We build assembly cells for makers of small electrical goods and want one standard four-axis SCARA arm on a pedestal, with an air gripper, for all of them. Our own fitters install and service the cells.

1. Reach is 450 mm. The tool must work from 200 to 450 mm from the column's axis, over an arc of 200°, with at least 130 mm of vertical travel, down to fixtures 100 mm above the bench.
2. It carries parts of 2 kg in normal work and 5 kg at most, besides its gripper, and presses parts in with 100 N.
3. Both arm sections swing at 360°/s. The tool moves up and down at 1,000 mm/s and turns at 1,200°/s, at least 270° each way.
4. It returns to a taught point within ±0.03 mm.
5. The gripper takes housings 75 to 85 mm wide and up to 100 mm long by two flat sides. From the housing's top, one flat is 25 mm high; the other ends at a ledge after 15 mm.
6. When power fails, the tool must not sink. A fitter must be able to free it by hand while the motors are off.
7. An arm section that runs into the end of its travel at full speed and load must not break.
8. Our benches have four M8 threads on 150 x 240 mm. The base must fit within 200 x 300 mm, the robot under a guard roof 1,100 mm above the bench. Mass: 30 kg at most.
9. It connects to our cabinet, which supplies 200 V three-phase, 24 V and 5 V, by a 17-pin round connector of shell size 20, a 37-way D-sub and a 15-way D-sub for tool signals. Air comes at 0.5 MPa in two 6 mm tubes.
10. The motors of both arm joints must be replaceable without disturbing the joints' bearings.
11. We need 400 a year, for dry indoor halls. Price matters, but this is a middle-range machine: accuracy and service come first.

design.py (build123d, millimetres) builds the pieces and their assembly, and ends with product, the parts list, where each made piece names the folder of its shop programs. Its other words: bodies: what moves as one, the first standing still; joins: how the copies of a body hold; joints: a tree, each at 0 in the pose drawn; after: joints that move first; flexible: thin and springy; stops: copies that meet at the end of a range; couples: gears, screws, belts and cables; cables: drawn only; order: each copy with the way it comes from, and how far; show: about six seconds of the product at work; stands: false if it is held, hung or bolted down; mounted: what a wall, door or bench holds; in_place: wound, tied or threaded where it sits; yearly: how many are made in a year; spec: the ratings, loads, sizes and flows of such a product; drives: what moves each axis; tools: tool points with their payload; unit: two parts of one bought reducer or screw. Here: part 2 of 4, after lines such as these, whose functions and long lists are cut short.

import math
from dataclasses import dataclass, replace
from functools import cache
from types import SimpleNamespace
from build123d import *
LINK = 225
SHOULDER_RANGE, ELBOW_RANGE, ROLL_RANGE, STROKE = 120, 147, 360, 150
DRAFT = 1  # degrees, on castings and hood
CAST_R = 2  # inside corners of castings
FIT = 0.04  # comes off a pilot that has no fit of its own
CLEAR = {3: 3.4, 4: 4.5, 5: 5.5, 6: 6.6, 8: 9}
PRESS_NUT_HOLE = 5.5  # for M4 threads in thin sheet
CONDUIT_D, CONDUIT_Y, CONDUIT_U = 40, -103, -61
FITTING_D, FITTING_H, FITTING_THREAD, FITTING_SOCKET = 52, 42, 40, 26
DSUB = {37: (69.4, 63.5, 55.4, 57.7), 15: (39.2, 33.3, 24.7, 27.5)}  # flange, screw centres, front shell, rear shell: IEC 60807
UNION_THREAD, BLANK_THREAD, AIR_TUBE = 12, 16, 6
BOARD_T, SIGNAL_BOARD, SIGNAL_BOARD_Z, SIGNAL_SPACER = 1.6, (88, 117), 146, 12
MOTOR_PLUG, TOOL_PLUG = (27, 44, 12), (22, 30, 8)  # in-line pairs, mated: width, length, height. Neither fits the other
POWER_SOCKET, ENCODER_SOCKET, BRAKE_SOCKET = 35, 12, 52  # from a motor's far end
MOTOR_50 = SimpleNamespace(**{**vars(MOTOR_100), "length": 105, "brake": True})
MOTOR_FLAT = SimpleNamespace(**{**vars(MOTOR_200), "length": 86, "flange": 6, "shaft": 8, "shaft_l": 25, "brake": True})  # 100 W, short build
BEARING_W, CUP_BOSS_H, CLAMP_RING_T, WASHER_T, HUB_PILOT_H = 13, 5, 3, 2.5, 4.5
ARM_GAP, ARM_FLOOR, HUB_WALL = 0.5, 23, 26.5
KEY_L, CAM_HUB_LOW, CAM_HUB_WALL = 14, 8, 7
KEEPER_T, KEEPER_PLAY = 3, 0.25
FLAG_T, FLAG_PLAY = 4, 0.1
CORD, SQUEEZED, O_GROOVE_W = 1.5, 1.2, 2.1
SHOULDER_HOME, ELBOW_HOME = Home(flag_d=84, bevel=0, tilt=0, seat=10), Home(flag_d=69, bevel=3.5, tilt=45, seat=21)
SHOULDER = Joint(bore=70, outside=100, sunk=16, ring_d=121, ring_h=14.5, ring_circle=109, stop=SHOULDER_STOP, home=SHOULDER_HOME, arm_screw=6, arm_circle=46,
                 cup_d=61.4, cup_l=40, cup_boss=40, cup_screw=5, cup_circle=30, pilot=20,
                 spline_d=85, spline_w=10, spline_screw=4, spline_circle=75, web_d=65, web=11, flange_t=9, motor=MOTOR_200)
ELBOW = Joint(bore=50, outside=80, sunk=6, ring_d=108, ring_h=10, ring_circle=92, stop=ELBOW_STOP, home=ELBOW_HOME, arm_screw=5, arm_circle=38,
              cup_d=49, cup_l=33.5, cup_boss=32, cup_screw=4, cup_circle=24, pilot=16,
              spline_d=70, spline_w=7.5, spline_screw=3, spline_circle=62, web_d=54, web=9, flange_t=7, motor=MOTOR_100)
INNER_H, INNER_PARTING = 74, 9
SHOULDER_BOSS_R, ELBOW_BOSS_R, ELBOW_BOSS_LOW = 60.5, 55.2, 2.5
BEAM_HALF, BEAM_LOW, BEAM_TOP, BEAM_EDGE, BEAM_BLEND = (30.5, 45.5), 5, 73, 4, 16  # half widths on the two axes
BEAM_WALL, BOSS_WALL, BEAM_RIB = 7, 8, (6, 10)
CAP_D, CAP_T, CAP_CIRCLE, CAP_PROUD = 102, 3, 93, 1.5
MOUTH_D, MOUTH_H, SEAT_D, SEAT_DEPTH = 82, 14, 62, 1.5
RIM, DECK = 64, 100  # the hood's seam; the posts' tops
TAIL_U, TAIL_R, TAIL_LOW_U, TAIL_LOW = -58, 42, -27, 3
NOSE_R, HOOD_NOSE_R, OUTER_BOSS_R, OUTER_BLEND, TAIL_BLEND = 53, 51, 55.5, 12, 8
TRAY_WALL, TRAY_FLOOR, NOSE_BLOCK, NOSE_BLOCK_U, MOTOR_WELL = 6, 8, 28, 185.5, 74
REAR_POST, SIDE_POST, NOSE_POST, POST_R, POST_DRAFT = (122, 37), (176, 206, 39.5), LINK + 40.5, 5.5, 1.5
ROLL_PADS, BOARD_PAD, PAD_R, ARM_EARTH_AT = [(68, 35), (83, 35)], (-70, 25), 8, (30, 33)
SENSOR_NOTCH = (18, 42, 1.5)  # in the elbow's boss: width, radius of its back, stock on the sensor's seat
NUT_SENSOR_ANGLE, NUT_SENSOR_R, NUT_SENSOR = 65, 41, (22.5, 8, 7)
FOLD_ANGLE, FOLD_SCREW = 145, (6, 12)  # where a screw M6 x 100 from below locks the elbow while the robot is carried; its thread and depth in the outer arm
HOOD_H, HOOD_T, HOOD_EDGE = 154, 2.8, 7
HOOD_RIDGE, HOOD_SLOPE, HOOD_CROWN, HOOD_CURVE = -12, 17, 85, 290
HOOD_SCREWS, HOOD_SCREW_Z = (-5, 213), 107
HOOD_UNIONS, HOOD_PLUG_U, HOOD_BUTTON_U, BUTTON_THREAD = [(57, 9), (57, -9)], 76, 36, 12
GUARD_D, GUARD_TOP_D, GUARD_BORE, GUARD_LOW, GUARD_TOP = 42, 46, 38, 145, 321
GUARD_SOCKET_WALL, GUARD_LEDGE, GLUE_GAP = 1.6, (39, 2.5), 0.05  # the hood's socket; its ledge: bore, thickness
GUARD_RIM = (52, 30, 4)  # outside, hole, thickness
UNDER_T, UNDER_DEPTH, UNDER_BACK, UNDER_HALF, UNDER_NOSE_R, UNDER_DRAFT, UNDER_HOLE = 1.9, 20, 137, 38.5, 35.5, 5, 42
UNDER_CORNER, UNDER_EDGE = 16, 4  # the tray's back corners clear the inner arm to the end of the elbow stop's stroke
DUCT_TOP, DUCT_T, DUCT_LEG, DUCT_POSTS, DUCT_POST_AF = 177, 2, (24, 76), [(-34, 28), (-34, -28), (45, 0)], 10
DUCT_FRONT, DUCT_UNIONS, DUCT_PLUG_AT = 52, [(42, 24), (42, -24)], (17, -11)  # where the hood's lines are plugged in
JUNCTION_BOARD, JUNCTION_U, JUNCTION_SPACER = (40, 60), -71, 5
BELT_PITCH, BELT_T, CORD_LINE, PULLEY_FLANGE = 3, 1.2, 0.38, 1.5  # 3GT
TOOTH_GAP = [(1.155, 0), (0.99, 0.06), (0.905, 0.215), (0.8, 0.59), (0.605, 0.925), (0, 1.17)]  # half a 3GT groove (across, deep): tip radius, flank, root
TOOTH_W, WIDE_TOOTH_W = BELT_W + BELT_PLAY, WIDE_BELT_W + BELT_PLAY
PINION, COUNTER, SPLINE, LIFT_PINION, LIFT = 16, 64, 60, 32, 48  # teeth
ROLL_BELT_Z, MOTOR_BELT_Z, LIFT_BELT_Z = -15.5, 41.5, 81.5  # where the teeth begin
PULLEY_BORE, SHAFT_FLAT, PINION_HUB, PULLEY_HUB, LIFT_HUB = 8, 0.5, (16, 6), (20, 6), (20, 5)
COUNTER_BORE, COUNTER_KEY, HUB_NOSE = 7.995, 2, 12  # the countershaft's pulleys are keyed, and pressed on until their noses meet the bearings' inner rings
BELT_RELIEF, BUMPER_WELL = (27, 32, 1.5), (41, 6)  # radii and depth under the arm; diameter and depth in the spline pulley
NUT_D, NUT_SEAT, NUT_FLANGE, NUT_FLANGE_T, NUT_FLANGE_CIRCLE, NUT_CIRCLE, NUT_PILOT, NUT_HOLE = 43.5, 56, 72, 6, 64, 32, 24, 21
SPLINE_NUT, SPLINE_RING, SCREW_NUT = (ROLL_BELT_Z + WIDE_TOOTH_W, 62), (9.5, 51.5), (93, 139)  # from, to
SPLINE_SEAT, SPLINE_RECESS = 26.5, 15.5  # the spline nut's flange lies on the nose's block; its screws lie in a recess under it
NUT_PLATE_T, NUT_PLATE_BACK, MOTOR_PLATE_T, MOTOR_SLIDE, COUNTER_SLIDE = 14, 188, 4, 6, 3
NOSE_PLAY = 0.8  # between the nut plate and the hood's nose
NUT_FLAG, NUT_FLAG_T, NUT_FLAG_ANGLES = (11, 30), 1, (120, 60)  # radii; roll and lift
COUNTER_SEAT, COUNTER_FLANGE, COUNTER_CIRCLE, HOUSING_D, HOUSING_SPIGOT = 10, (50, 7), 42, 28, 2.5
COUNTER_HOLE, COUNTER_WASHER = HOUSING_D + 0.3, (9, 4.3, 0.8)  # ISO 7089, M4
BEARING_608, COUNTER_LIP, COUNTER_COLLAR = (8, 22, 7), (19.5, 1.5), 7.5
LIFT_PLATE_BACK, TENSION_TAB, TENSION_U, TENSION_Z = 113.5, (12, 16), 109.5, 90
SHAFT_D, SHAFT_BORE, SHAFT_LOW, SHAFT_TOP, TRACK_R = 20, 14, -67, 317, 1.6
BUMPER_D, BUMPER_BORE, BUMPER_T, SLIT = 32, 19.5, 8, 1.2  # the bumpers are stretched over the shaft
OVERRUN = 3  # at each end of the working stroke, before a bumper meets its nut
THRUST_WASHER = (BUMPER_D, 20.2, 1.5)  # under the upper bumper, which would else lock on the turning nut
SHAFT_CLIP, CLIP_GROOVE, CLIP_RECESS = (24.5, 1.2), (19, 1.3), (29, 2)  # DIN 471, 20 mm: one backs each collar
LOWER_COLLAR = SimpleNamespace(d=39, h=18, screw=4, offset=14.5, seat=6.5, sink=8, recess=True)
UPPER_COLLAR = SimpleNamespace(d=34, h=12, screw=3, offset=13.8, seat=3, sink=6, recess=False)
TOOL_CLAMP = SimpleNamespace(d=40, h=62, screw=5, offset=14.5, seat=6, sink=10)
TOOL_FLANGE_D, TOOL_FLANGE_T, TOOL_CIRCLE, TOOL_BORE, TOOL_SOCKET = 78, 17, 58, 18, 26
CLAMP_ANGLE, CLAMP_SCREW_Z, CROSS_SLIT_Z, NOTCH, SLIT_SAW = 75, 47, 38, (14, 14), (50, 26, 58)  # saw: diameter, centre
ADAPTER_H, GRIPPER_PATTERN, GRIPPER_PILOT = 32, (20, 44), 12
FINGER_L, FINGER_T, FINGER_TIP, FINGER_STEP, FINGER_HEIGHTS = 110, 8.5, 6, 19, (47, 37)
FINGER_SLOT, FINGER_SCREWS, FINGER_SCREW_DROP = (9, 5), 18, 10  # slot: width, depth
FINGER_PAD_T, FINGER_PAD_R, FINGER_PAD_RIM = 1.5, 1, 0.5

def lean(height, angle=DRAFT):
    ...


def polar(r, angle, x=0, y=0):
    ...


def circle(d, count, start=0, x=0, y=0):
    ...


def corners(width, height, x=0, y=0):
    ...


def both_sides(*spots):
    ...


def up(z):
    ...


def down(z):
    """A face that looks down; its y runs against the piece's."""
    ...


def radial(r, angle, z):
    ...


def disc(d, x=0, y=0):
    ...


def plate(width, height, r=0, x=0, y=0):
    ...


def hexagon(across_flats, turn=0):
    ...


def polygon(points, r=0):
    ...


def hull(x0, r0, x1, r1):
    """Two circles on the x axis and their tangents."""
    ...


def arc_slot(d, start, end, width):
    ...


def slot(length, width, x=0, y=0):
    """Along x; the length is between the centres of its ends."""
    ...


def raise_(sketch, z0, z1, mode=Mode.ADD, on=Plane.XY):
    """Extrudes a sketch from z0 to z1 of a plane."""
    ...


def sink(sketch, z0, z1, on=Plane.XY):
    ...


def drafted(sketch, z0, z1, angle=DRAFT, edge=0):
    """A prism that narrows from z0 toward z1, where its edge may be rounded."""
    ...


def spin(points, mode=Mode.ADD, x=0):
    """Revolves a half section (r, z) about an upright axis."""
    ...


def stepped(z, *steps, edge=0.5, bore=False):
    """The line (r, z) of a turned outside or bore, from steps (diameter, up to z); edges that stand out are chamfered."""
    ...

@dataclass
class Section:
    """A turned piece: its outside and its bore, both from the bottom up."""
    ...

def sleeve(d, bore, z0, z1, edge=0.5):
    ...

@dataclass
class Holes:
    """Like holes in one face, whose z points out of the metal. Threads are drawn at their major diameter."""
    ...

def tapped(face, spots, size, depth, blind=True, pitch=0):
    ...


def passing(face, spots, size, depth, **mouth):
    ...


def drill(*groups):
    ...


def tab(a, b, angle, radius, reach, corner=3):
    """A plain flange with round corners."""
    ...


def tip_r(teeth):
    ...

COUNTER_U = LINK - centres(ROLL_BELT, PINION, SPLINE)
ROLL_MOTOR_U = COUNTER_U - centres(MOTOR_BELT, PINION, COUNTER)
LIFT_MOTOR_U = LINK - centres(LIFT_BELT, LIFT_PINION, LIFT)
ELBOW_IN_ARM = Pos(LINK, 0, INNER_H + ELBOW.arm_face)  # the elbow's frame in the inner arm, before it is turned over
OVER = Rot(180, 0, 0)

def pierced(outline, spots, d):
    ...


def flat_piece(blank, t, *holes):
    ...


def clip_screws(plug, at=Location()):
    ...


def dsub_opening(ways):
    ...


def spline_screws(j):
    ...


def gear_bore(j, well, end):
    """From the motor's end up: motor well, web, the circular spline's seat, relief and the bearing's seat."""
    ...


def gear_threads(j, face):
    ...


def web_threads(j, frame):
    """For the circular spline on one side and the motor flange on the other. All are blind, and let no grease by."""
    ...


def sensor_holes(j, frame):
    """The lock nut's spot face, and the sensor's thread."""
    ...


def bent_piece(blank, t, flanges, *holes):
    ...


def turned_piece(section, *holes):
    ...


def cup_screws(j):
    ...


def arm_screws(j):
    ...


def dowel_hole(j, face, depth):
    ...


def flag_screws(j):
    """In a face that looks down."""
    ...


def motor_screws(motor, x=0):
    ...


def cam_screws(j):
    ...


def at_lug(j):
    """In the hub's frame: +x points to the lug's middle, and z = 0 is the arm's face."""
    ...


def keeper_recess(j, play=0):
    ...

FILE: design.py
def keeper_blank(j):
    """It lies flush in the arm's face, over the lug and the roots of both pads."""
    with BuildSketch() as sketch:
        add(keeper_recess(j, KEEPER_PLAY))
        add(polygon([(0, 0), polar(j.ring_d, -j.stop.keeper + 0.1), polar(j.ring_d, j.stop.keeper - 0.1)]), mode=Mode.INTERSECT)
    return sketch.sketch


def keeper_holes(j):
    return passing(down(0), [(j.stop.circle / 2, 0)], 3, KEEPER_T, countersink=6.8)


def make_shoulder_pad_keeper():
    return flat_piece(keeper_blank(SHOULDER), KEEPER_T, keeper_holes(SHOULDER))


def make_elbow_pad_keeper():
    return flat_piece(keeper_blank(ELBOW), KEEPER_T, keeper_holes(ELBOW))


def half_ring(inner, outer, turn=0):
    """Before it is turned, it lies on the side of -x."""
    with BuildSketch() as sketch:
        Circle(outer)
        Circle(inner, mode=Mode.SUBTRACT)
        split(bisect_by=Plane.YZ.rotated((0, 0, turn)), keep=Keep.BOTTOM)
    return sketch.sketch


def flag_blank(j):
    """It lies round the hub's boss, and before the sensor all through the negative half of the range."""
    return half_ring(j.cup_boss / 2 + FLAG_PLAY, j.home.flag_d / 2, 90)


def flag_holes(j):
    return passing(down(0), flag_screws(j), 3, FLAG_T, countersink=6.8)


def make_shoulder_flag():
    return flat_piece(flag_blank(SHOULDER), FLAG_T, flag_holes(SHOULDER))


def make_elbow_flag():
    r, bevel = ELBOW_HOME.flag_d / 2, ELBOW_HOME.bevel
    with BuildPart() as flag:
        raise_(flag_blank(ELBOW), 0, FLAG_T)
        spin([(r - bevel, 0), (r + 1, 0), (r + 1, bevel + 1)], Mode.SUBTRACT)
        drill(flag_holes(ELBOW))
    return flag.part


# ================================================================ inner arm
ARM_ENDS = [(SHOULDER, Pos(0, 0, -SHOULDER.arm_face)), (ELBOW, ELBOW_IN_ARM * OVER)]  # each joint and its frame in the arm
CAP_SCREWS = circle(CAP_CIRCLE, 4, 45)
CAP_SEATS = [up(INNER_H - CAP_T + CAP_PROUD), Plane(Pos(LINK, 0, ELBOW_BOSS_LOW + CAP_T) * OVER)]
CAP_THREADS = [tapped(seat, CAP_SCREWS, 3, 6) for seat in CAP_SEATS]
CAP_HOLES = passing(up(CAP_T), CAP_SCREWS, 3, CAP_T, countersink=6.8)
FOLD_SPOT = tuple((ELBOW_IN_ARM * Rot(0, 0, FOLD_ANGLE) * Pos(*ROLL_PADS[0])).position)[:2]  # under a roll pad of the folded outer arm
FOLD_HOLE = passing(up(BEAM_TOP), [FOLD_SPOT], FOLD_SCREW[0], BEAM_TOP - BEAM_LOW)


def arm_face(j, frame, z):
    """A face of the inner arm that looks toward the joint's housing."""
    return Plane(frame * down(z).location)


def arm_holes(j, frame):
    """Screws to the hub, dowel, screw of the pads' keeper."""
    hub = arm_face(j, frame, j.hub_face)
    return [passing(hub, arm_screws(j), j.arm_screw, HUB_WALL), dowel_hole(j, hub, 7), tapped(arm_face(j, frame * at_lug(j), KEEPER_T), keeper_holes(j).spots, 3, 8)]


def pilot_hole(j, frame):
    return Holes(arm_face(j, frame, j.hub_face), [(0, 0)], j.pilot, HUB_WALL, reamed=True)


def stop_groove(j):
    return arc_slot(j.stop.circle, j.stop.lug, 360 - j.stop.lug, j.stop.groove_w)


def beam_strip(inset=0):
    root, end = BEAM_HALF[0] - inset, BEAM_HALF[1] - inset
    return polygon([(0, -root), (LINK, -end), (LINK, end), (0, root)])


def boss_line(r, low, top):
    """A boss that is widest at the parting."""
    return [(0, low), (r - lean(INNER_PARTING - low, 2), low), (r, INNER_PARTING), (r - lean(top - INNER_PARTING), top), (0, top)]


@cache
def inner_arm_beam():
    with BuildSketch() as plan:
        add([beam_strip(), disc(2 * SHOULDER_BOSS_R - 3), disc(2 * ELBOW_BOSS_R - 3, LINK)])
        fillet([v for v in plan.vertices() if 20 < v.X < LINK - 10 and abs(v.Y) > 20], BEAM_BLEND)
    with BuildPart() as beam:
        add(drafted(plan.sketch, BEAM_LOW, BEAM_TOP, edge=BEAM_EDGE))
        fillet(beam.faces().sort_by(Axis.Z)[0].edges(), BEAM_EDGE)
    return beam.part


def inner_arm_skin(stock=0):
    """With stock, the two joint faces and their hub seats stand proud by that much."""
    low, top = SHOULDER.hub_face - SHOULDER.arm_face - stock, INNER_H + ELBOW.arm_face - ELBOW.hub_face + stock
    with BuildPart() as skin:
        spin(boss_line(SHOULDER_BOSS_R, -stock, INNER_H))
        chamfer(skin.faces().sort_by(Axis.Z)[-1].edges(), 1)
        spin(boss_line(ELBOW_BOSS_R, ELBOW_BOSS_LOW, INNER_H + stock), x=LINK)
        add(inner_arm_beam())
        for j, x, z0, z1 in ((SHOULDER, 0, 1, low), (ELBOW, LINK, INNER_H - 1, top)):
            r = j.bore / 2 + 5 + stock
            spin([(0, z0), (r + stock, z0), (r, z1), (0, z1)], x=x)
    return skin.part


@cache
def inner_arm_room(past=1):
    """One core: a room in each boss and the ribbed tunnel between them."""
    floor, roof = ARM_FLOOR + SEAT_DEPTH, INNER_H - ARM_FLOOR - SEAT_DEPTH
    wide, narrow, mouth = SHOULDER_BOSS_R - BOSS_WALL - 1, ELBOW_BOSS_R - BOSS_WALL - 1, MOUTH_D / 2
    low, top = BEAM_LOW + BEAM_WALL, BEAM_TOP - BEAM_WALL
    well, seat = SHOULDER.arm_seat - SHOULDER.arm_face + SEAT_DEPTH, SEAT_D / 2
    with BuildPart() as room:
        raise_(beam_strip(BEAM_WALL + 0.5), low, top)
        fillet([edge for edge in room.edges() if edge.length > LINK / 2], 4)
        for z in (low, top):
            raise_(plate(BEAM_RIB[0], 2 * BEAM_RIB[1], 2.5, 0, z), 0, LINK, Mode.SUBTRACT, Plane.YZ)
        fillet([edge for edge in room.edges() if edge.length > LINK / 2 and abs(edge.center().Y) < BEAM_RIB[0] and round(edge.center().Z) in (low, top)], CAST_R + 0.5)
        spin([(0, 0), (SHOULDER_BOSS_R + 12, 0), (SHOULDER_BOSS_R - 2, floor + 0.5), (0, floor + 0.5)], Mode.SUBTRACT)
        spin([(0, INNER_H), (ELBOW_BOSS_R + 12, INNER_H), (ELBOW_BOSS_R - 2, roof - 0.5), (0, roof - 0.5)], Mode.SUBTRACT, LINK)
        spin([(0, well), (seat + 0.5, well), (seat + 3, well + 3), (seat + 4, floor), (wide - 4, floor), (wide, floor + 4), (wide, INNER_H - MOUTH_H - 6),
              (mouth, INNER_H - MOUTH_H), (mouth, INNER_H + past), (0, INNER_H + past)])
        spin([(0, roof), (narrow - 4, roof), (narrow, roof - 4), (narrow, ELBOW_BOSS_LOW + MOUTH_H + 4), (mouth, ELBOW_BOSS_LOW + MOUTH_H), (mouth, ELBOW_BOSS_LOW - past), (0, ELBOW_BOSS_LOW - past)], x=LINK)
    return room.part


@cache
def make_inner_arm():
    with BuildPart() as arm:
        add(inner_arm_skin())
        add(inner_arm_room(), mode=Mode.SUBTRACT)
        for (j, frame), seat, threads in zip(ARM_ENDS, CAP_SEATS, CAP_THREADS):
            lug = Plane(frame * at_lug(j))
            sink(stop_groove(j), 0, j.stop.groove_h, lug)
            sink(keeper_recess(j), 0, KEEPER_T, lug)
            sink(disc(SEAT_D), j.arm_seat, j.arm_seat + SEAT_DEPTH + 1, Plane(frame))
            drill(replace(pilot_hole(j, frame), countersink=j.pilot + 1), *arm_holes(j, frame))
            sink(disc(CAP_D + 0.5), 0, CAP_T, seat)
            drill(threads)
        drill(FOLD_HOLE)
    return arm.part


def make_arm_cap():
    return flat_piece(disc(CAP_D), CAP_T, CAP_HOLES)


# ================================================================ outer arm
HOOD_SLANT = math.degrees(math.asin((HOOD_NOSE_R - TAIL_R) / (LINK - TAIL_U)))  # of each side, in plan
WAIST_R = TAIL_R + (HOOD_NOSE_R - TAIL_R) * -TAIL_U / (LINK - TAIL_U)  # half the width on the elbow's axis
LIFT_PLATE_SCREWS = both_sides(REAR_POST, (SIDE_POST[0] + 1, SIDE_POST[2]))
NUT_PLATE_SCREWS, NUT_PLATE_DOWELS = [*both_sides((NUT_PLATE_BACK + 9, SIDE_POST[2])), (NOSE_POST, 0)], both_sides(SIDE_POST[1:])
ROLL_PLATE_SCREWS = both_sides(*ROLL_PADS)
UNDER_SCREWS = [(ROLL_PADS[0][0], 0), *both_sides((REAR_POST[0] + 3, REAR_POST[1] + 1)), (LINK + 44, 0)]  # those on the middle line
NUT_SENSOR_AT = polar(NUT_SENSOR_R, NUT_SENSOR_ANGLE, LINK)
ELBOW_RING_THREADS = gear_threads(ELBOW, down(0))
ELBOW_WEB_THREADS = web_threads(ELBOW, OVER)
ELBOW_SENSOR_HOLES = sensor_holes(ELBOW, OVER)  # from the tail's pocket
SPLINE_HOLES = passing(down(SPLINE_RECESS), circle(NUT_FLANGE_CIRCLE, 6, 30, LINK), 4, SPLINE_SEAT - SPLINE_RECESS)
COUNTER_SCREWS = circle(COUNTER_CIRCLE, 3, 0, COUNTER_U)
UNDER_THREADS = [tapped(down(0), UNDER_SCREWS[:1], 4, TRAY_FLOOR, False), tapped(down(0), UNDER_SCREWS[1:], 4, 8)]
FOLD_THREAD = tapped(down(0), [(ROLL_PADS[0][0], -ROLL_PADS[0][1])], *FOLD_SCREW)  # the pad over it is solid
DECK_THREADS = tapped(up(DECK), LIFT_PLATE_SCREWS + NUT_PLATE_SCREWS, 4, 13)
DECK_DOWEL_HOLES = Holes(up(DECK), NUT_PLATE_DOWELS, 4, 6, True, reamed=True)  # they put the screw nut in line with the spline nut
ROLL_PLATE_THREADS = tapped(up(RIM), ROLL_PLATE_SCREWS, 4, 10)
DUCT_THREADS = tapped(up(RIM), DUCT_POSTS, 5, 12)
EARTH_THREAD = tapped(up(RIM), [ARM_EARTH_AT], 4, 9)
SMALL_THREADS = tapped(up(RIM), [*both_sides(BOARD_PAD), NUT_SENSOR_AT], 3, 7)


def tail(inset=0):
    """The sloping end behind the elbow; with an inset, the pocket in it."""
    low, r = TAIL_LOW + 2 * inset, TAIL_R - inset
    shift = (TAIL_U - TAIL_LOW_U) * (low - TAIL_LOW) / (RIM - TAIL_LOW) + 0.2 * inset
    with BuildPart() as part:
        loft([Pos(0, 0, low) * hull(TAIL_LOW_U + shift, r - lean(RIM - low), 0, r - lean(RIM - low)), Pos(0, 0, RIM) * hull(TAIL_U, r, 0, r)], ruled=True)
        fillet(part.faces().sort_by(Axis.Z)[0].edges(), 4)
    return part.part


def outer_arm_plan():
    with BuildSketch() as plan:
        add([hull(0, WAIST_R, LINK, NOSE_R), disc(2 * OUTER_BOSS_R)])
        fillet([v for v in plan.vertices() if 0 < v.X < OUTER_BOSS_R], OUTER_BLEND)
    return plan.sketch


@cache
def outer_arm_skin(stock=0):
    """Widest at the rim, where the mould parts."""
    with BuildPart() as skin:
        add(drafted(outer_arm_plan(), RIM, -2 * TAIL_BLEND))
        add(tail())
        fillet([edge for edge in skin.edges(Select.NEW) if edge.center().X < TAIL_LOW_U and edge.center().Z < RIM - 1], TAIL_BLEND)
        split(bisect_by=up(-stock))
    return skin.part


def post_plans():
    """The five posts that carry the lift drive, at the rim."""
    r, (start, end, v) = POST_R + lean(DECK - RIM, POST_DRAFT), SIDE_POST
    return [*(disc(2 * r + 1, *spot) for spot in both_sides(REAR_POST)), *(Pos(0, side * v) * hull(start, r, end, r) for side in (1, -1)), disc(2 * r, NOSE_POST)]


def trough(plan, floor):
    """A pocket up to the rim, with its corners and its floor's edge rounded for casting."""
    with BuildSketch() as outline:
        add(Face(plan.face().outer_wire().offset_2d(-CAST_R - 0.5).offset_2d(CAST_R + 0.5)))
    with BuildPart() as pocket:
        raise_(outline.sketch, floor, RIM)
        fillet(pocket.faces().sort_by(Axis.Z)[0].edges(), CAST_R)
    return pocket.part


def sensor_notch():
    """Lets a spanner come at the elbow's sensor. Its floor is square to the sensor."""
    (width, back, stock), slope = SENSOR_NOTCH, 90 - ELBOW_HOME.tilt
    seat, mouth = ELBOW_SENSOR_HOLES[1].face.offset(stock).origin, -OUTER_BOSS_R - 3
    floor = [(u, seat.Z + lean(u - seat.X, slope)) for u in (mouth, -back)]
    with BuildPart() as notch:
        raise_(polygon([*floor, (-back, RIM), (mouth, RIM)]), -width / 2, width / 2, on=Plane.XZ)
        fillet([edge for edge in notch.edges() if edge.center().X > mouth + 1 and edge.center().Z < RIM - 1], CAST_R)
    return notch.part


@cache
def outer_arm_room(stock=0):
    """The tray and the tail's pocket, less their posts and pads."""
    with BuildSketch() as plan:
        add(hull(0, WAIST_R - TRAY_WALL, LINK, NOSE_R - TRAY_WALL))
        add([disc(2 * OUTER_BOSS_R - 2), disc(2 * PAD_R, NOSE_POST + 2), *post_plans(), *(disc(2 * PAD_R, *spot) for spot in [*ROLL_PLATE_SCREWS, NUT_SENSOR_AT])], mode=Mode.SUBTRACT)
    tray = plan.sketch.faces().sort_by(SortBy.AREA)[-1]
    with BuildPart() as pocket:
        add(tail(TRAY_WALL))
        sink(disc(2 * OUTER_BOSS_R - 2), 0, RIM)
        for spot in both_sides(BOARD_PAD):
            sink(disc(2 * PAD_R, *spot), 0, RIM)
        add(sensor_notch())
    with BuildPart() as room:
        add([trough(tray, NOSE_BLOCK), trough(tray - plate(100, 120, 0, NOSE_BLOCK_U + 50), TRAY_FLOOR)])
        sink(disc(COUNTER_FLANGE[0] + 4, COUNTER_U), 0, COUNTER_SEAT + stock)
        add(pocket.solids().sort_by(SortBy.VOLUME)[-1])
    return room.part


def belt_relief():
    return hull(COUNTER_U, BELT_RELIEF[0], LINK, BELT_RELIEF[1])


def counter_slots():
    """For the countershaft's spigot and screws: it slides to tension the roll belt."""
    return [slot(COUNTER_SLIDE, COUNTER_HOLE, COUNTER_U), *(slot(COUNTER_SLIDE, CLEAR[4], *spot) for spot in COUNTER_SCREWS)]


@cache
def make_outer_arm():
    with BuildPart() as arm:
        add(outer_arm_skin())
        add(outer_arm_room(), mode=Mode.SUBTRACT)
        for plan in post_plans():
            add(drafted(plan, RIM, DECK, POST_DRAFT))
        spin([(r, -z) for r, z in gear_bore(ELBOW, MOTOR_WELL, -RIM)], Mode.SUBTRACT)
        for low, top in ((0, SPLINE_RECESS), (SPLINE_SEAT, DECK)):  # both nuts' flanges come down past the posts
            sink(disc(NUT_FLANGE + 1, LINK), low, top)
        drill(Holes(up(SPLINE_SEAT), [(LINK, 0)], NUT_SEAT, SPLINE_SEAT, countersink=NUT_SEAT + 1))
        sink(belt_relief(), 0, BELT_RELIEF[2])
        for outline in counter_slots():
            sink(outline, 0, COUNTER_SEAT)
        drill(ELBOW_RING_THREADS, *ELBOW_WEB_THREADS, *ELBOW_SENSOR_HOLES, SPLINE_HOLES, *UNDER_THREADS, DECK_THREADS, DECK_DOWEL_HOLES, ROLL_PLATE_THREADS, DUCT_THREADS, SMALL_THREADS, EARTH_THREAD, FOLD_THREAD)
    return arm.part


# ---------------------------------------------------------------- underside cover: z = 0 lies on the arm
def under_outline():
    with BuildSketch() as sketch:
        add(hull(0, WAIST_R - 1.5, LINK, NOSE_R - 1.5))
        Circle(ELBOW.ring_d / 2 + 1.5, mode=Mode.SUBTRACT)
        fillet(sketch.vertices().group_by(Axis.X)[0], 1.5)
    return sketch.sketch


def under_tray(inset=0):
    with BuildSketch() as plan:
        add(hull(UNDER_BACK - 50, UNDER_HALF + 2.5 - inset, LINK, UNDER_NOSE_R - inset))
        split(bisect_by=Plane.YZ.offset(UNDER_BACK + inset))
        fillet(plan.vertices().group_by(Axis.X)[0], UNDER_CORNER - inset)
    return drafted(plan.sketch, 0, inset - UNDER_DEPTH, UNDER_DRAFT, UNDER_EDGE - inset)


UNDER_HOLES = passing(down(-UNDER_T), UNDER_SCREWS, 4, UNDER_T)


@cache
def make_underside_cover():
    with BuildPart() as cover:
        raise_(under_outline(), -UNDER_T, 0)
        add(under_tray())
        add(under_tray(UNDER_T), mode=Mode.SUBTRACT)
        sink(disc(UNDER_HOLE, LINK), -UNDER_DEPTH, -UNDER_DEPTH / 2)
        drill(UNDER_HOLES, passing(down(-UNDER_T), FOLD_THREAD.spots, FOLD_SCREW[0], UNDER_T))
    return cover.part


# ---------------------------------------------------------------- hood: z = 0 is its rim
def hood_wall(u, z, side, inset=0):
    """The hood's side face at u and at the height z over the arm's underside, in the arm's coordinates."""
    out = Vector(*polar(1, side * (90 + HOOD_SLANT)), lean(1)).normalized()
    half = (TAIL_R - lean(z - RIM)) / math.cos(math.radians(HOOD_SLANT)) + lean(u - TAIL_U, HOOD_SLANT)
    return Plane(Vector(u, side * half, z) - out * inset, z_dir=out)


@cache
def hood_body(inset=0, skirt=0):
    top, curve, grow = HOOD_H - inset, HOOD_CURVE - inset, lean(skirt) - inset
    nose, back = polar(curve, 45, HOOD_CROWN, HOOD_H - HOOD_CURVE), TAIL_U - TAIL_R - 10
    ridge = (HOOD_RIDGE + lean(inset, HOOD_SLOPE / 2), top)
    with BuildSketch() as profile:
        with BuildLine():
            Polyline((HOOD_CROWN, top), ridge, (back, top - lean(ridge[0] - back, HOOD_SLOPE)), (back, -skirt), (nose[0], -skirt), nose)
            RadiusArc(nose, (HOOD_CROWN, top), -curve)
        make_face()
        fillet(profile.vertices().sort_by_distance(ridge)[0], 25 - inset)
    with BuildPart() as body:
        add(drafted(hull(TAIL_U, TAIL_R + grow, LINK, HOOD_NOSE_R + grow), -skirt, HOOD_H + 5))
        raise_(profile.sketch, -2 * NOSE_R, 2 * NOSE_R, Mode.INTERSECT, Plane.XZ)
        roof = [edge for face in body.faces() if face.normal_at().Z > 0.5 for edge in face.edges()]
        fillet([edge for edge in roof if sum(edge.is_same(other) for other in roof) == 1], HOOD_EDGE - inset)
    return body.part


HOOD_PLUG_AT = Pos(HOOD_PLUG_U, 0) * Rot(0, 0, 90)
HOOD_BUTTON_HOLE = Holes(up(HOOD_H), [(HOOD_BUTTON_U, 0)], BUTTON_THREAD + 0.5, 4)
HOOD_SIDE_HOLES = [passing(Plane(Pos(0, 0, -RIM) * hood_wall(u, HOOD_SCREW_Z, side).location), [(0, 0)], 4, HOOD_T + 0.5) for u in HOOD_SCREWS for side in (1, -1)]
HOOD_FITTING_HOLE = FITTING_D + 2
GUARD_H, GUARD_FLOOR = GUARD_TOP - GUARD_LOW, GUARD_LOW - RIM
GUARD_TAPER = math.degrees(math.atan((GUARD_TOP_D - GUARD_D) / 2 / GUARD_H))  # also the draft of its socket


@cache
def hood_room():
    """The inside, round the socket that hangs from the roof and holds the guard upright."""
    r, low = GUARD_D / 2 + GUARD_SOCKET_WALL, GUARD_FLOOR - GUARD_LEDGE[1]
    with BuildPart() as room:
        add(hood_body(HOOD_T, 1))
        spin([(0, low), (r, low), (r + lean(HOOD_H - low), HOOD_H), (0, HOOD_H)], Mode.SUBTRACT, LINK)
        fillet(room.edges(Select.NEW), 0.7)
    return room.part


def hood_openings():
    """Those that are moulded: the guard's socket with its ledge, conduit fitting, tool connector and unions."""
    r, ledge, low, top = GUARD_D / 2 + GLUE_GAP, GUARD_LEDGE[0] / 2, GUARD_FLOOR - GUARD_LEDGE[1], HOOD_H + 1
    with BuildPart() as openings:
        spin([(0, low), (ledge, low), (ledge, GUARD_FLOOR), (r, GUARD_FLOOR), (r + lean(top - GUARD_FLOOR, GUARD_TAPER), top), (0, top)], x=LINK)
        for opening in (disc(HOOD_FITTING_HOLE, CONDUIT_U), HOOD_PLUG_AT * dsub_opening(15), HOOD_PLUG_AT * slot(DSUB[15][1], CLEAR[3]), *(disc(UNION_THREAD + 0.5, *spot) for spot in HOOD_UNIONS)):
            raise_(opening, HOOD_H / 2, top)
    return openings.part


@cache
def make_hood():
    with BuildPart() as hood:
        add(hood_body())
        add(hood_room(), mode=Mode.SUBTRACT)
        add(hood_openings(), mode=Mode.SUBTRACT)
        drill(HOOD_BUTTON_HOLE, *HOOD_SIDE_HOLES)
    return hood.part


# The upper collar never leaves the guard, and runs in it with 2 mm a side, 1.5 at its screw.
GUARD_SECTION = Section([(GUARD_D / 2 - 0.3, 0), (GUARD_D / 2, 0.3), (GUARD_TOP_D / 2, GUARD_H)], [(GUARD_LEDGE[0] / 2, 0), (GUARD_BORE / 2, 1), (GUARD_BORE / 2, GUARD_H)])


def make_guard():
    return turned_piece(GUARD_SECTION)


def guard_rim_blank():
    return pierced(disc(GUARD_RIM[0]), [(0, 0)], GUARD_RIM[1])


def make_guard_rim():
    return flat_piece(guard_rim_blank(), GUARD_RIM[2])


# ---------------------------------------------------------------- duct plate: holds the conduit, and its legs hold the hood
DUCT_LOW = DUCT_TOP - DUCT_T
DUCT_INSET = HOOD_T + lean(DUCT_LOW - DUCT_T - RIM) + 2 * DUCT_T  # from the hood's rim to the bends


def duct_edge(u, side):
    """A point of the line on which a leg's bend begins."""
    return u, side * ((TAIL_R - DUCT_INSET) / math.cos(math.radians(HOOD_SLANT)) + lean(u - TAIL_U, HOOD_SLANT))


def duct_blank():
    with BuildSketch() as sketch:
        add(hull(TAIL_U, TAIL_R - DUCT_INSET, LINK, HOOD_NOSE_R - DUCT_INSET))
        split(bisect_by=Plane.YZ.offset(DUCT_FRONT), keep=Keep.BOTTOM)
        fillet(sketch.vertices().group_by(Axis.X)[-1], 4)
        with Locations(*DUCT_UNIONS):
            Circle(UNION_THREAD / 2 + 0.2, mode=Mode.SUBTRACT)
        with Locations((CONDUIT_U, 0)):
            Circle(FITTING_THREAD / 2 + 0.25, mode=Mode.SUBTRACT)
    return pierced(sketch.sketch, DUCT_POSTS, CLEAR[5])


def duct_flanges():
    back, front = HOOD_SCREWS[0] - DUCT_LEG[0] / 2, HOOD_SCREWS[0] + DUCT_LEG[0] / 2
    return [tab(duct_edge(a, side), duct_edge(b, side), DRAFT - 90, DUCT_T, DUCT_LEG[1], 5) for a, b, side in ((back, front, -1), (front, back, 1))]


def hood_seats(u, origin):
    """The faces behind the hood's screws at u, in a piece that has this origin in the arm."""
    return [Plane(Pos(*origin).inverse() * hood_wall(u, HOOD_SCREW_Z, side, HOOD_T - 0.01).location) for side in (1, -1)]


DUCT_CLIP_AT = Pos(*DUCT_PLUG_AT) * Rot(0, 0, 90)
DUCT_CLIP_THREADS = tapped(up(DUCT_T), clip_screws(TOOL_PLUG, DUCT_CLIP_AT), 3, DUCT_T, False)
DUCT_LEG_HOLES = [Holes(face, [(0, 0)], PRESS_NUT_HOLE, DUCT_T + 0.1) for face in hood_seats(HOOD_SCREWS[0], (0, 0, DUCT_LOW))]


def make_duct_plate():
    return bent_piece(duct_blank(), DUCT_T, duct_flanges(), DUCT_CLIP_THREADS, *DUCT_LEG_HOLES)


DUCT_POST_H, DUCT_STUD, DUCT_RELIEF = DUCT_LOW - RIM, 10, (3.8, 2)
DUCT_POST_THREAD = tapped(up(DUCT_POST_H), [(0, 0)], 5, 10)
DUCT_STUD_SECTION = Section(stepped(-DUCT_STUD, (5, 0))[:-2] + [(2.5, 0)])

def make_duct_post():
    neck, width = DUCT_RELIEF
    with BuildPart() as post:
        raise_(hexagon(DUCT_POST_AF), 0, DUCT_POST_H)
        DUCT_STUD_SECTION.spin()
        spin([(neck / 2, -width), (3, -width), (3, 0), (neck / 2, 0)], Mode.SUBTRACT)
        drill(DUCT_POST_THREAD)
    return post.part


JUNCTION_SCREWS = both_sides((BOARD_PAD[0] - JUNCTION_U, BOARD_PAD[1]))


def junction_board_outline():
    x, y = JUNCTION_BOARD[0] / 2, JUNCTION_BOARD[1] / 2
    return polygon([(x, -y), (x, y), (-6, y), (-x, y - 14), (-x, 14 - y), (-6, -y)], 2)


def make_junction_board():
    return flat_piece(pierced(junction_board_outline(), JUNCTION_SCREWS, 3.2), BOARD_T)


# ================================================================ lift and roll drives
def nut_plate_outline():
    inset = HOOD_T + lean(DECK + NUT_PLATE_T - RIM)
    with BuildSketch() as sketch:
        add(Pos(-LINK, 0) * hull(TAIL_U, TAIL_R - inset, LINK - NOSE_PLAY, HOOD_NOSE_R - inset))
        split(bisect_by=Plane.YZ.offset(NUT_PLATE_BACK - LINK))
        fillet(sketch.vertices().group_by(Axis.X)[0], 3)
    return sketch.sketch


NUT_PLATE_HOLES = passing(up(NUT_PLATE_T), [(x - LINK, y) for x, y in NUT_PLATE_SCREWS], 4, NUT_PLATE_T)
NUT_PLATE_DOWEL_HOLES = Holes(up(NUT_PLATE_T), [(x - LINK, y) for x, y in NUT_PLATE_DOWELS], 4, NUT_PLATE_T, reamed=True)
NUT_PLATE_RING_HOLES = passing(up(NUT_PLATE_T), circle(NUT_FLANGE_CIRCLE, 6, 30), 4, NUT_PLATE_T)
NUT_PLATE_SIDE_THREADS = [tapped(face, [(0, 0)], 4, 9) for face in hood_seats(HOOD_SCREWS[1], (LINK, 0, DECK))]


def make_nut_plate():
    bore = Holes(down(0), [(0, 0)], NUT_SEAT, NUT_PLATE_T, countersink=NUT_SEAT + 1)
    return flat_piece(nut_plate_outline(), NUT_PLATE_T, bore, NUT_PLATE_HOLES, NUT_PLATE_DOWEL_HOLES, NUT_PLATE_RING_HOLES, *NUT_PLATE_SIDE_THREADS)


def motor_plate_blank(motor, back, front, half, screws, u):
    """Slots let the plate slide to tension its belt. The motor's axis is the origin."""
    with BuildSketch() as sketch:
        add(polygon([(back - u, -half[0]), (front - u, -half[1]), (front - u, half[1]), (back - u, half[0])]))
        chamfer(sketch.vertices().group_by(Axis.X)[-1], 2)
        Circle(motor.pilot / 2 + 0.15, mode=Mode.SUBTRACT)
        with Locations(*[(x - u, y) for x, y in screws]):
            SlotCenterToCenter(MOTOR_SLIDE, CLEAR[4], mode=Mode.SUBTRACT)
    return sketch.sketch


ROLL_MOTOR_THREADS, LIFT_MOTOR_THREADS = (tapped(up(MOTOR_PLATE_T), motor_screws(m), m.screw, MOTOR_PLATE_T, False) for m in (MOTOR_50, MOTOR_FLAT))
TENSION_BEND = 2.5
TENSION_FLANGES = [tab((TENSION_U - LIFT_MOTOR_U, y + TENSION_TAB[0] / 2), (TENSION_U - LIFT_MOTOR_U, y - TENSION_TAB[0] / 2), -90, TENSION_BEND, TENSION_TAB[1]) for _, y in both_sides(REAR_POST)]
TENSION_THREADS = tapped(Plane((TENSION_U - TENSION_BEND - MOTOR_PLATE_T - LIFT_MOTOR_U, 0, TENSION_Z - DECK), x_dir=(0, 1, 0), z_dir=(-1, 0, 0)), [(y, 0) for _, y in both_sides(REAR_POST)], 4, MOTOR_PLATE_T, False)


def roll_plate_blank():
    return motor_plate_blank(MOTOR_50, ROLL_PADS[0][0] - 10, ROLL_MOTOR_U + MOTOR_50.side / 2 + 2, (42, 42), ROLL_PLATE_SCREWS, ROLL_MOTOR_U)


def make_roll_motor_plate():
    return flat_piece(roll_plate_blank(), MOTOR_PLATE_T, ROLL_MOTOR_THREADS)


def lift_plate_blank():
    with BuildSketch() as sketch:
        add(motor_plate_blank(MOTOR_FLAT, LIFT_PLATE_BACK, NUT_PLATE_BACK - MOTOR_SLIDE / 2, (REAR_POST[1] + TENSION_TAB[0] / 2, 45.5), LIFT_PLATE_SCREWS, LIFT_MOTOR_U))
        with Locations(*both_sides((TENSION_U - LIFT_MOTOR_U, REAR_POST[1]))):
            Rectangle(LIFT_PLATE_BACK - TENSION_U, TENSION_TAB[0], align=(Align.MIN, Align.CENTER))
    return sketch.sketch


def make_lift_motor_plate():
    return bent_piece(lift_plate_blank(), MOTOR_PLATE_T, TENSION_FLANGES, LIFT_MOTOR_THREADS, TENSION_THREADS)


@dataclass
class Pulley:
    """A catalogue 3GT pulley, bored and drilled to order. Its teeth run from z = 0 to its width, and it has one flange: its mate has the other."""

    teeth: int
    width: float
    flange_on_top: bool
    below: list  # steps (diameter, height) under teeth and flange, from the bottom
    above: list
    bore: float
    holes: list
    recess: bool = False  # for a nut's pilot, in the top
    well: tuple = ()  # diameter and depth, in the underside
    key: float = 0  # the width of its keyway

    def section(self):
        flange, rim = (round(2 * tip_r(self.teeth) + 4), PULLEY_FLANGE), (2 * tip_r(self.teeth) - 3, self.width)
        stack = [*self.below, *([rim, flange] if self.flange_on_top else [flange, rim]), *self.above]
        z = low = -sum(h for _, h in stack[: stack.index(rim)])
        steps = [(d, z := z + h) for d, h in stack]
        bore = [(self.bore, z - 2.5), (NUT_PILOT, z)] if self.recess else [(self.bore, z)]
        well = [(self.well[0], low + self.well[1])] if self.well else []
        return Section(stepped(low, *steps, edge=0), stepped(low, *well, *bore, edge=0.3, bore=True))

    def rim(self):
        r, pitch = tip_r(self.teeth), 360 / self.teeth
        mouth = math.sqrt(r**2 - TOOTH_GAP[0][0] ** 2)
        gap = [Vector(mouth - deep, -across) for across, deep in TOOTH_GAP] + [Vector(mouth - deep, across) for across, deep in TOOTH_GAP[-2::-1]]
        line = [p.rotate(Axis.Z, k * pitch) for k in range(self.teeth) for p in [*gap, Vector(polar(r, pitch / 2))]]
        with BuildSketch() as sketch:
            add(Face(Wire([Edge.make_three_point_arc(line[k], line[k + 1], line[(k + 2) % len(line)]) for k in range(0, len(line), 2)])))
            Circle(r - 1.7, mode=Mode.SUBTRACT)
        return sketch.sketch


def hub_keyway(shaft, width):
    """Toward +x, for a square key of DIN 6885."""
    reach = shaft / 2 + 0.4 * width + 0.2
    return plate(reach, width, 0, reach / 2)


def pulley_piece(pulley):
    section = pulley.section()
    with BuildPart() as piece:
        section.spin()
        raise_(pulley.rim(), 0, pulley.width)
        if pulley.key:
            sink(hub_keyway(PULLEY_BORE, pulley.key), section.bore[0][1], section.bore[-1][1])
        drill(*pulley.holes)
    return piece.part


def set_screw_holes(hub, z):
    """One over the shaft's flat, and one square to it."""
    return [tapped(radial(hub[0] / 2, angle, z), [(0, 0)], 3, (hub[0] - PULLEY_BORE) / 2 + 0.5, False) for angle in (0, 90)]


def pinion(teeth, width, hub):
    return Pulley(teeth, width, True, [], [hub], PULLEY_BORE, set_screw_holes(hub, width + PULLEY_FLANGE + hub[1] / 2))


NUT_SCREWS = circle(NUT_CIRCLE, 6)
SCREW_NECK, WELL_FLOOR = SCREW_NUT[0] - LIFT_BELT_Z - TOOTH_W, BUMPER_WELL[1] - PULLEY_FLANGE
PINION_PULLEY, LIFT_MOTOR_PULLEY = pinion(PINION, TOOTH_W, PINION_HUB), pinion(LIFT_PINION, TOOTH_W, LIFT_HUB)
SPLINE_PULLEY = Pulley(SPLINE, WIDE_TOOTH_W, False, [], [], NUT_HOLE, [passing(down(WELL_FLOOR), NUT_SCREWS, 4, WIDE_TOOTH_W - WELL_FLOOR, counterbore=(8, 4.5))], True, BUMPER_WELL)
SCREW_PULLEY = Pulley(LIFT, TOOTH_W, False, [], [(40, SCREW_NECK)], NUT_HOLE, [passing(down(-PULLEY_FLANGE), NUT_SCREWS, 4, TOOTH_W + SCREW_NECK + PULLEY_FLANGE)], True)


HOUSING_LIP = COUNTER_LIP[1] - HOUSING_SPIGOT  # in the housing, whose flange lies at z = 0
CIRCLIP_Z = HOUSING_LIP + 2 * BEARING_608[2] + COUNTER_COLLAR
COUNTER_BEARINGS = [COUNTER_SEAT + HOUSING_LIP, COUNTER_SEAT + CIRCLIP_Z - BEARING_608[2]]
CIRCLIP_GROOVE, HOUSING_H = (23, 1.1), CIRCLIP_Z + 3  # DIN 472, 22 mm
HOUSING_SECTION = Section(stepped(-HOUSING_SPIGOT, (HOUSING_D, 0), COUNTER_FLANGE, (HOUSING_D, HOUSING_H)),
                          stepped(-HOUSING_SPIGOT, (COUNTER_LIP[0], HOUSING_LIP), (BEARING_608[1], HOUSING_H), edge=0.3, bore=True))
HOUSING_THREADS = tapped(down(0), circle(COUNTER_CIRCLE, 3), 4, COUNTER_FLANGE[1], False)
SEAT_R, COLLAR_R = PULLEY_BORE / 2 + 0.003, 5.25  # ground to k5 from the collar to both ends
COUNTER_SEATS = [(ROLL_BELT_Z, COUNTER_BEARINGS[1] - COUNTER_COLLAR), (COUNTER_BEARINGS[1], MOTOR_BELT_Z + TOOTH_W)]  # from, to
PINION_NOSE = COUNTER_BEARINGS[0] - ROLL_BELT_Z - WIDE_TOOTH_W - PULLEY_FLANGE - PINION_HUB[1]
PULLEY_NOSE = MOTOR_BELT_Z - PULLEY_FLANGE - PULLEY_HUB[1] - COUNTER_BEARINGS[1] - BEARING_608[2]
COUNTER_PINION = Pulley(PINION, WIDE_TOOTH_W, True, [], [PINION_HUB, (HUB_NOSE, PINION_NOSE)], COUNTER_BORE, [], key=COUNTER_KEY)
COUNTER_PULLEY = Pulley(COUNTER, TOOTH_W, False, [(HUB_NOSE, PULLEY_NOSE), PULLEY_HUB], [], COUNTER_BORE, [], key=COUNTER_KEY)
COUNTER_KEYS = (-3, 41)  # their middles; the roll's peak of 1.7 N m presses their flanks with 45 MPa


def make_countershaft_housing():
    groove, width = CIRCLIP_GROOVE
    with BuildPart() as housing:
        HOUSING_SECTION.spin()
        sink(disc(groove), CIRCLIP_Z, CIRCLIP_Z + width)
        drill(HOUSING_THREADS)
    return housing.part


SPACER_SECTION = sleeve(BEARING_608[1] - 0.1, COUNTER_LIP[0], 0, COUNTER_COLLAR, 0.2)  # between the outer rings


def make_bearing_spacer():
    return turned_piece(SPACER_SECTION)


def countershaft_section(stock=0):
    (z0, z1), (z2, z3) = COUNTER_SEATS
    return Section(stepped(z0, (2 * SEAT_R + stock, z1), (2 * COLLAR_R, z2), (2 * SEAT_R + stock, z3), edge=0.3))


def key_outline(width):
    return Rot(0, 0, 90) * slot(KEY_L - width, width)


def at_keyway(shaft, width, z):
    """The floor of a keyway that looks toward +x."""
    return Pos(shaft / 2 - 0.6 * width, 0, z) * Plane.YZ.location


def make_countershaft():
    with BuildPart() as shaft:
        countershaft_section().spin()
        for z in COUNTER_KEYS:
            sink(key_outline(COUNTER_KEY), 0, COUNTER_KEY, Plane(at_keyway(PULLEY_BORE, COUNTER_KEY, z)))
    return shaft.part


NUT_FLAG_SCREWS = NUT_SCREWS[2:5]


def nut_flag_blank():
    """It goes in from the side, between the two nuts."""
    return pierced(half_ring(*NUT_FLAG), NUT_FLAG_SCREWS, CLEAR[4])


def make_nut_flag():
    return flat_piece(nut_flag_blank(), NUT_FLAG_T)


# ================================================================ collars and tool
def clamp_holes(c, z):
    """Counterbore, clearance and thread of a screw across a slit that lies along +x."""
    def face(y):
        return Plane((c.offset, -y, z), x_dir=(1, 0, 0), z_dir=(0, -1, 0))

    return [Holes(face(c.d / 2), [(0, 0)], c.sink, c.d / 2 - c.seat), passing(face(c.seat), [(0, 0)], c.screw, c.seat),
            tapped(face(0), [(0, 0)], c.screw, math.sqrt((c.d / 2) ** 2 - (c.offset - c.screw / 2) ** 2), False)]


def collar_section(c):
    """A recess hides the lower collar's circlip."""
    return Section(stepped(0, (c.d, c.h)), stepped(0, *[CLIP_RECESS] * c.recess, (SHAFT_D, c.h), bore=True))


def collar(c):
    with BuildPart() as piece:
        collar_section(c).spin()
        drill(*clamp_holes(c, c.h / 2))
        sink(plate(c.d, SLIT, 0, c.d / 2), 0, c.h)
    return piece.part


def make_lower_collar():
    return collar(LOWER_COLLAR)


def make_upper_collar():
    return collar(UPPER_COLLAR)


def bumper_blank():
    return pierced(disc(BUMPER_D), [(0, 0)], BUMPER_BORE)


def make_bumper():
    return flat_piece(bumper_blank(), BUMPER_T)


CLAMP_SECTION = Section(stepped(0, (TOOL_FLANGE_D, TOOL_FLANGE_T), (TOOL_CLAMP.d, TOOL_CLAMP.h)), stepped(0, (TOOL_BORE, TOOL_CLAMP.h - TOOL_SOCKET), (SHAFT_D, TOOL_CLAMP.h), bore=True))
CLAMP_FLANGE_HOLES = [passing(up(TOOL_FLANGE_T), circle(TOOL_CIRCLE, 4, 45 - CLAMP_ANGLE), 4, TOOL_FLANGE_T, counterbore=(8, 5)),
                      Holes(up(TOOL_FLANGE_T), circle(TOOL_CIRCLE, 2, -CLAMP_ANGLE), 4, TOOL_FLANGE_T, reamed=True),
                      tapped(up(TOOL_FLANGE_T), circle(69, 2, 30), 4, 8)]
TOMMY_HOLE = Holes(radial(TOOL_FLANGE_D / 2, -110, 11), [(0, 0)], 4, 4, True, point=118)


def clamp_notch():
    return plate(*NOTCH, 3.5, 0, TOOL_FLANGE_T + 0.5 + NOTCH[1] / 2)


def make_tool_clamp():
    """The slit lies along +x; under it the air tubes leave by the notch."""
    saw, reach, height = SLIT_SAW
    with BuildPart() as clamp:
        CLAMP_SECTION.spin()
        drill(*CLAMP_FLANGE_HOLES, TOMMY_HOLE, *clamp_holes(TOOL_CLAMP, CLAMP_SCREW_Z))
        sink(plate(TOOL_CLAMP.d, 2 * TOOL_CLAMP.d, 0, TOOL_CLAMP.d / 2), CROSS_SLIT_Z, CROSS_SLIT_Z + SLIT)
        sink(disc(saw, reach, height), -SLIT / 2, SLIT / 2, Plane.XZ)
        sink(clamp_notch(), 0, TOOL_CLAMP.d, Plane.YZ)
    return clamp.part


ADAPTER_SECTION = Section(stepped(-ADAPTER_H - 2.5, (GRIPPER_PILOT - FIT, -ADAPTER_H), (TOOL_FLANGE_D, 0), (TOOL_BORE - FIT, 3)))
ADAPTER_HOLES = [tapped(up(0), circle(TOOL_CIRCLE, 4, 45), 4, 10), passing(up(0), corners(*GRIPPER_PATTERN), 4, ADAPTER_H, counterbore=(8, ADAPTER_H - 12)),
                 Holes(up(0), [(TOOL_CIRCLE / 2, 0)], 4, 6, True, reamed=True)]


def make_gripper_adapter():
    return turned_piece(ADAPTER_SECTION, *ADAPTER_HOLES)


FINGER_SPOTS = [(side * FINGER_SCREWS / 2, -FINGER_SCREW_DROP) for side in (1, -1)]
FINGER_HOLES = passing(up(FINGER_T - FINGER_SLOT[1]), FINGER_SPOTS, 4, FINGER_T - FINGER_SLOT[1])


def finger_slot(x):
    """For a screw's head, open to the finger's top edge."""
    return Pos(x, 0) * Rot(0, 0, 90) * hull(-FINGER_SCREW_DROP - 3, FINGER_SLOT[0] / 2, FINGER_SLOT[0], FINGER_SLOT[0] / 2)


def finger(height):
    """z = 0 lies on the jaw, and y = 0 is the top edge."""
    with BuildPart() as piece:
        raise_(plate(FINGER_L, height, 0, 0, -height / 2), 0, FINGER_T)
        sink(plate(FINGER_L, height, 0, 0, -FINGER_STEP - height / 2), 0, FINGER_T - FINGER_TIP)
        for x, _ in FINGER_SPOTS:
            sink(finger_slot(x), FINGER_T - FINGER_SLOT[1], FINGER_T)
        drill(FINGER_HOLES)
    return piece.part


def finger_pad_size(height):
    return FINGER_L - 2 * FINGER_PAD_RIM, height - FINGER_STEP - 2 * FINGER_PAD_RIM


def at_finger_pad(height):
    return Pos(0, -(FINGER_STEP + height) / 2, FINGER_T - FINGER_TIP - FINGER_PAD_T)


def make_long_pad():
    return flat_piece(plate(*finger_pad_size(FINGER_HEIGHTS[0]), FINGER_PAD_R), FINGER_PAD_T)


def make_short_pad():
    return flat_piece(plate(*finger_pad_size(FINGER_HEIGHTS[1]), FINGER_PAD_R), FINGER_PAD_T)


def make_long_finger():
    return finger(FINGER_HEIGHTS[0])


def make_short_finger():
    return finger(FINGER_HEIGHTS[1])


# ================================================================ bought units
SOCKET = (8, 16, 10)  # of a motor


def motor_holes(m):
    return passing(down(-m.flange), motor_screws(m), m.screw, m.flange)


def rotor_room(m, play=0):
    """The rotor's half section inside its case."""
    core, neck, low, top = m.side / 4 + play, m.shaft / 2 + 1.5 + play, 28 - m.length - play, -m.flange - 3 + play
    return [(0, low), (core, low), (core, top), (neck, top), (neck, m.pilot_h), (0, m.pilot_h)]


def motor_case(m):
    """z = 0 is the mounting face; the sockets look toward -x."""
    waist = m.circle - 1.75 * m.screw - 1
    with BuildPart() as case:
        with BuildSketch():
            Rectangle(m.side, m.side)
            Circle(m.circle / 2 + m.screw, mode=Mode.INTERSECT)
        extrude(amount=-m.flange)
        with BuildSketch():
            Rectangle(m.side, m.side)
            Rectangle(waist, waist, rotation=45, mode=Mode.INTERSECT)
        extrude(amount=25 - m.length)
        Section(stepped(-m.length, (waist - 2, 25 - m.length), edge=1)[:-2] + [(waist / 2 - 1, 25 - m.length)]).spin()
        raise_(disc(m.pilot - 0.02), 0, m.pilot_h)
        for z in [POWER_SOCKET, ENCODER_SOCKET] + [BRAKE_SOCKET] * m.brake:
            raise_(plate(SOCKET[1], SOCKET[2], 1.5, 0, z - m.length), -m.side / 2 - SOCKET[0], -m.side / 2 + 5, on=Plane.YZ)
        spin(rotor_room(m, 0.05), Mode.SUBTRACT)
        drill(motor_holes(m))
    return case.part


def key_z(m):
    return (CAM_HUB_LOW + m.shaft_l) / 2


def end_thread(m):
    return tapped(up(m.shaft_l), [(0, 0)], m.end_screw, 2 * m.end_screw + 3)


def motor_shaft(m, keyed):
    """With a keyway and a tapped end for a wave generator, or with a flat for a pulley."""
    with BuildPart() as shaft:
        spin(rotor_room(m))
        Section(stepped(0, (m.shaft - 0.01, m.shaft_l), edge=0.3)).spin()
        if keyed:
            sink(key_outline(m.key), 0, m.key, Plane(at_keyway(m.shaft, m.key, key_z(m))))
            drill(end_thread(m))
        else:
            sink(plate(2 * SHAFT_FLAT, m.shaft, 0, m.shaft / 2), m.pilot_h + 1, m.shaft_l)
    return shaft.part


def key(width):
    return flat_piece(key_outline(width), width)


def at_key(j):
    return at_keyway(j.motor.shaft, j.motor.key, j.motor_face + key_z(j.motor))


def circular_spline(j):
    with BuildPart() as ring:
        sleeve(j.spline_d - 0.01, j.cup_d + 3.2, j.spline_seat, j.spline_seat + j.spline_w, 0.3).spin()
        drill(spline_holes(j))
    return ring.part


def spline_holes(j):
    return passing(up(j.spline_seat + j.spline_w), spline_screws(j), j.spline_screw, j.spline_w)


def flexspline(j):
    r, low, floor = j.cup_d / 2, j.cup_top - j.cup_l, j.cup_top - CUP_BOSS_H
    teeth = low + j.spline_w + 1
    with BuildPart() as cup:
        spin([(j.pilot / 2, j.cup_top), (j.pilot / 2, floor), (r - 1, floor), (r, floor - 1), (r, low), (r + 1.4, low), (r + 1.4, teeth), (r + 0.7, teeth + 2),
              (r + 0.7, floor - 0.7), (r - 0.7, floor + 0.7), (j.cup_boss / 2, floor + 0.7), (j.cup_boss / 2, j.cup_top)])
        drill(passing(up(j.cup_top), cup_screws(j), j.cup_screw, CUP_BOSS_H))
    return cup.part


def cam_threads(j):
    return tapped(up(j.cam_top), cam_screws(j), 3, 6.5)


def wave_generator(j):
    """The oval cam with its thin ball bearing, drawn round"""
    m, r, low, top = j.motor, j.cup_d / 2 - 0.1, j.spline_seat, j.spline_seat + j.spline_w - 1
    ball = top - low - 2.5
    with BuildPart() as cam:
        Section(stepped(j.motor_face + CAM_HUB_LOW, (j.cam_hub, low), (2 * r, top), (j.cam_hub, j.cam_top), edge=0.3), stepped(j.motor_face + CAM_HUB_LOW, (m.shaft, j.cam_top), edge=0.3, bore=True)).spin()
        for z0, z1 in ((low, low + 2), (top - 2, top)):
            spin([(r - ball, z0), (r - 1.5, z0), (r - 1.5, z1), (r - ball, z1)], Mode.SUBTRACT)
        with Locations((0, 0, (low + top) / 2)), PolarLocations(r - 0.75 - ball / 2, 23):
            Cylinder(ball / 2 - 1, top - low - 1)
        sink(hub_keyway(m.shaft, m.key), j.motor_face, j.cam_top)
        drill(cam_threads(j))
    return cam.part


def race(r, z, play=0):
    """The parting of two bearing rings, with the rollers' vee."""
    return [(r + play, z - 2.5), (r + 2.5 + play, z), (r + play, z + 2.5)]


def bearing_inner(j):
    r, low, top = j.bore / 2, -j.sunk, j.hub_face
    with BuildPart() as ring:
        spin([(r, low + 0.6), (r + 0.6, low), (r + 6.5, low), *race(r + 6.5, (low + top) / 2), (r + 6.5, top), (r + 0.6, top), (r, top - 0.6)])
    return ring.part


def bearing_outer(j):
    r, out, low, top = j.bore / 2, j.outside / 2, -j.sunk, j.hub_face
    with BuildPart() as ring:
        spin([(out, low + 0.6), (out - 0.6, low), (r + 8.5, low), *race(r + 6.5, (low + top) / 2, 0.05), (r + 8.5, top), (out - 0.6, top), (out, top - 0.6)])
    return ring.part


def ball_bearing(outer):
    bore, outside, width = BEARING_608
    with BuildPart() as ring:
        (sleeve(outside, 12.6, 0, width, 0.3) if outer else sleeve(12.5, bore, 0, width, 0.3)).spin()
    return ring.part


def circlip():
    with BuildPart() as clip:
        sleeve(CIRCLIP_GROOVE[0], 18.5, 0, 1, 0).spin()
        sink(plate(10, 4, 0, 9), 0, 1)
    return clip.part


def shaft_clip():
    outside, t = SHAFT_CLIP
    with BuildPart() as clip:
        raise_(disc(outside), 0, t)
        raise_(plate(4, 9, 1.5, 11.5), 0, t)
        sink(disc(CLIP_GROOVE[0]), 0, t)
        sink(plate(10, 1.5, 0, 12), 0, t)
    return clip.part


def o_ring(bore):
    with BuildPart() as ring:
        Torus((bore + CORD) / 2, CORD / 2)
    return ring.part


TRACKS = circle(SHAFT_D + 1, 3, 90)
LOWER_COLLAR_Z = ROLL_BELT_Z + WELL_FLOOR - OVERRUN - BUMPER_T - LOWER_COLLAR.h
UPPER_COLLAR_Z = SCREW_NUT[1] + STROKE + OVERRUN + THRUST_WASHER[2] + BUMPER_T
CLIP_FACES = (LOWER_COLLAR_Z + CLIP_RECESS[1], UPPER_COLLAR_Z + UPPER_COLLAR.h)  # where the collars bear on their circlips
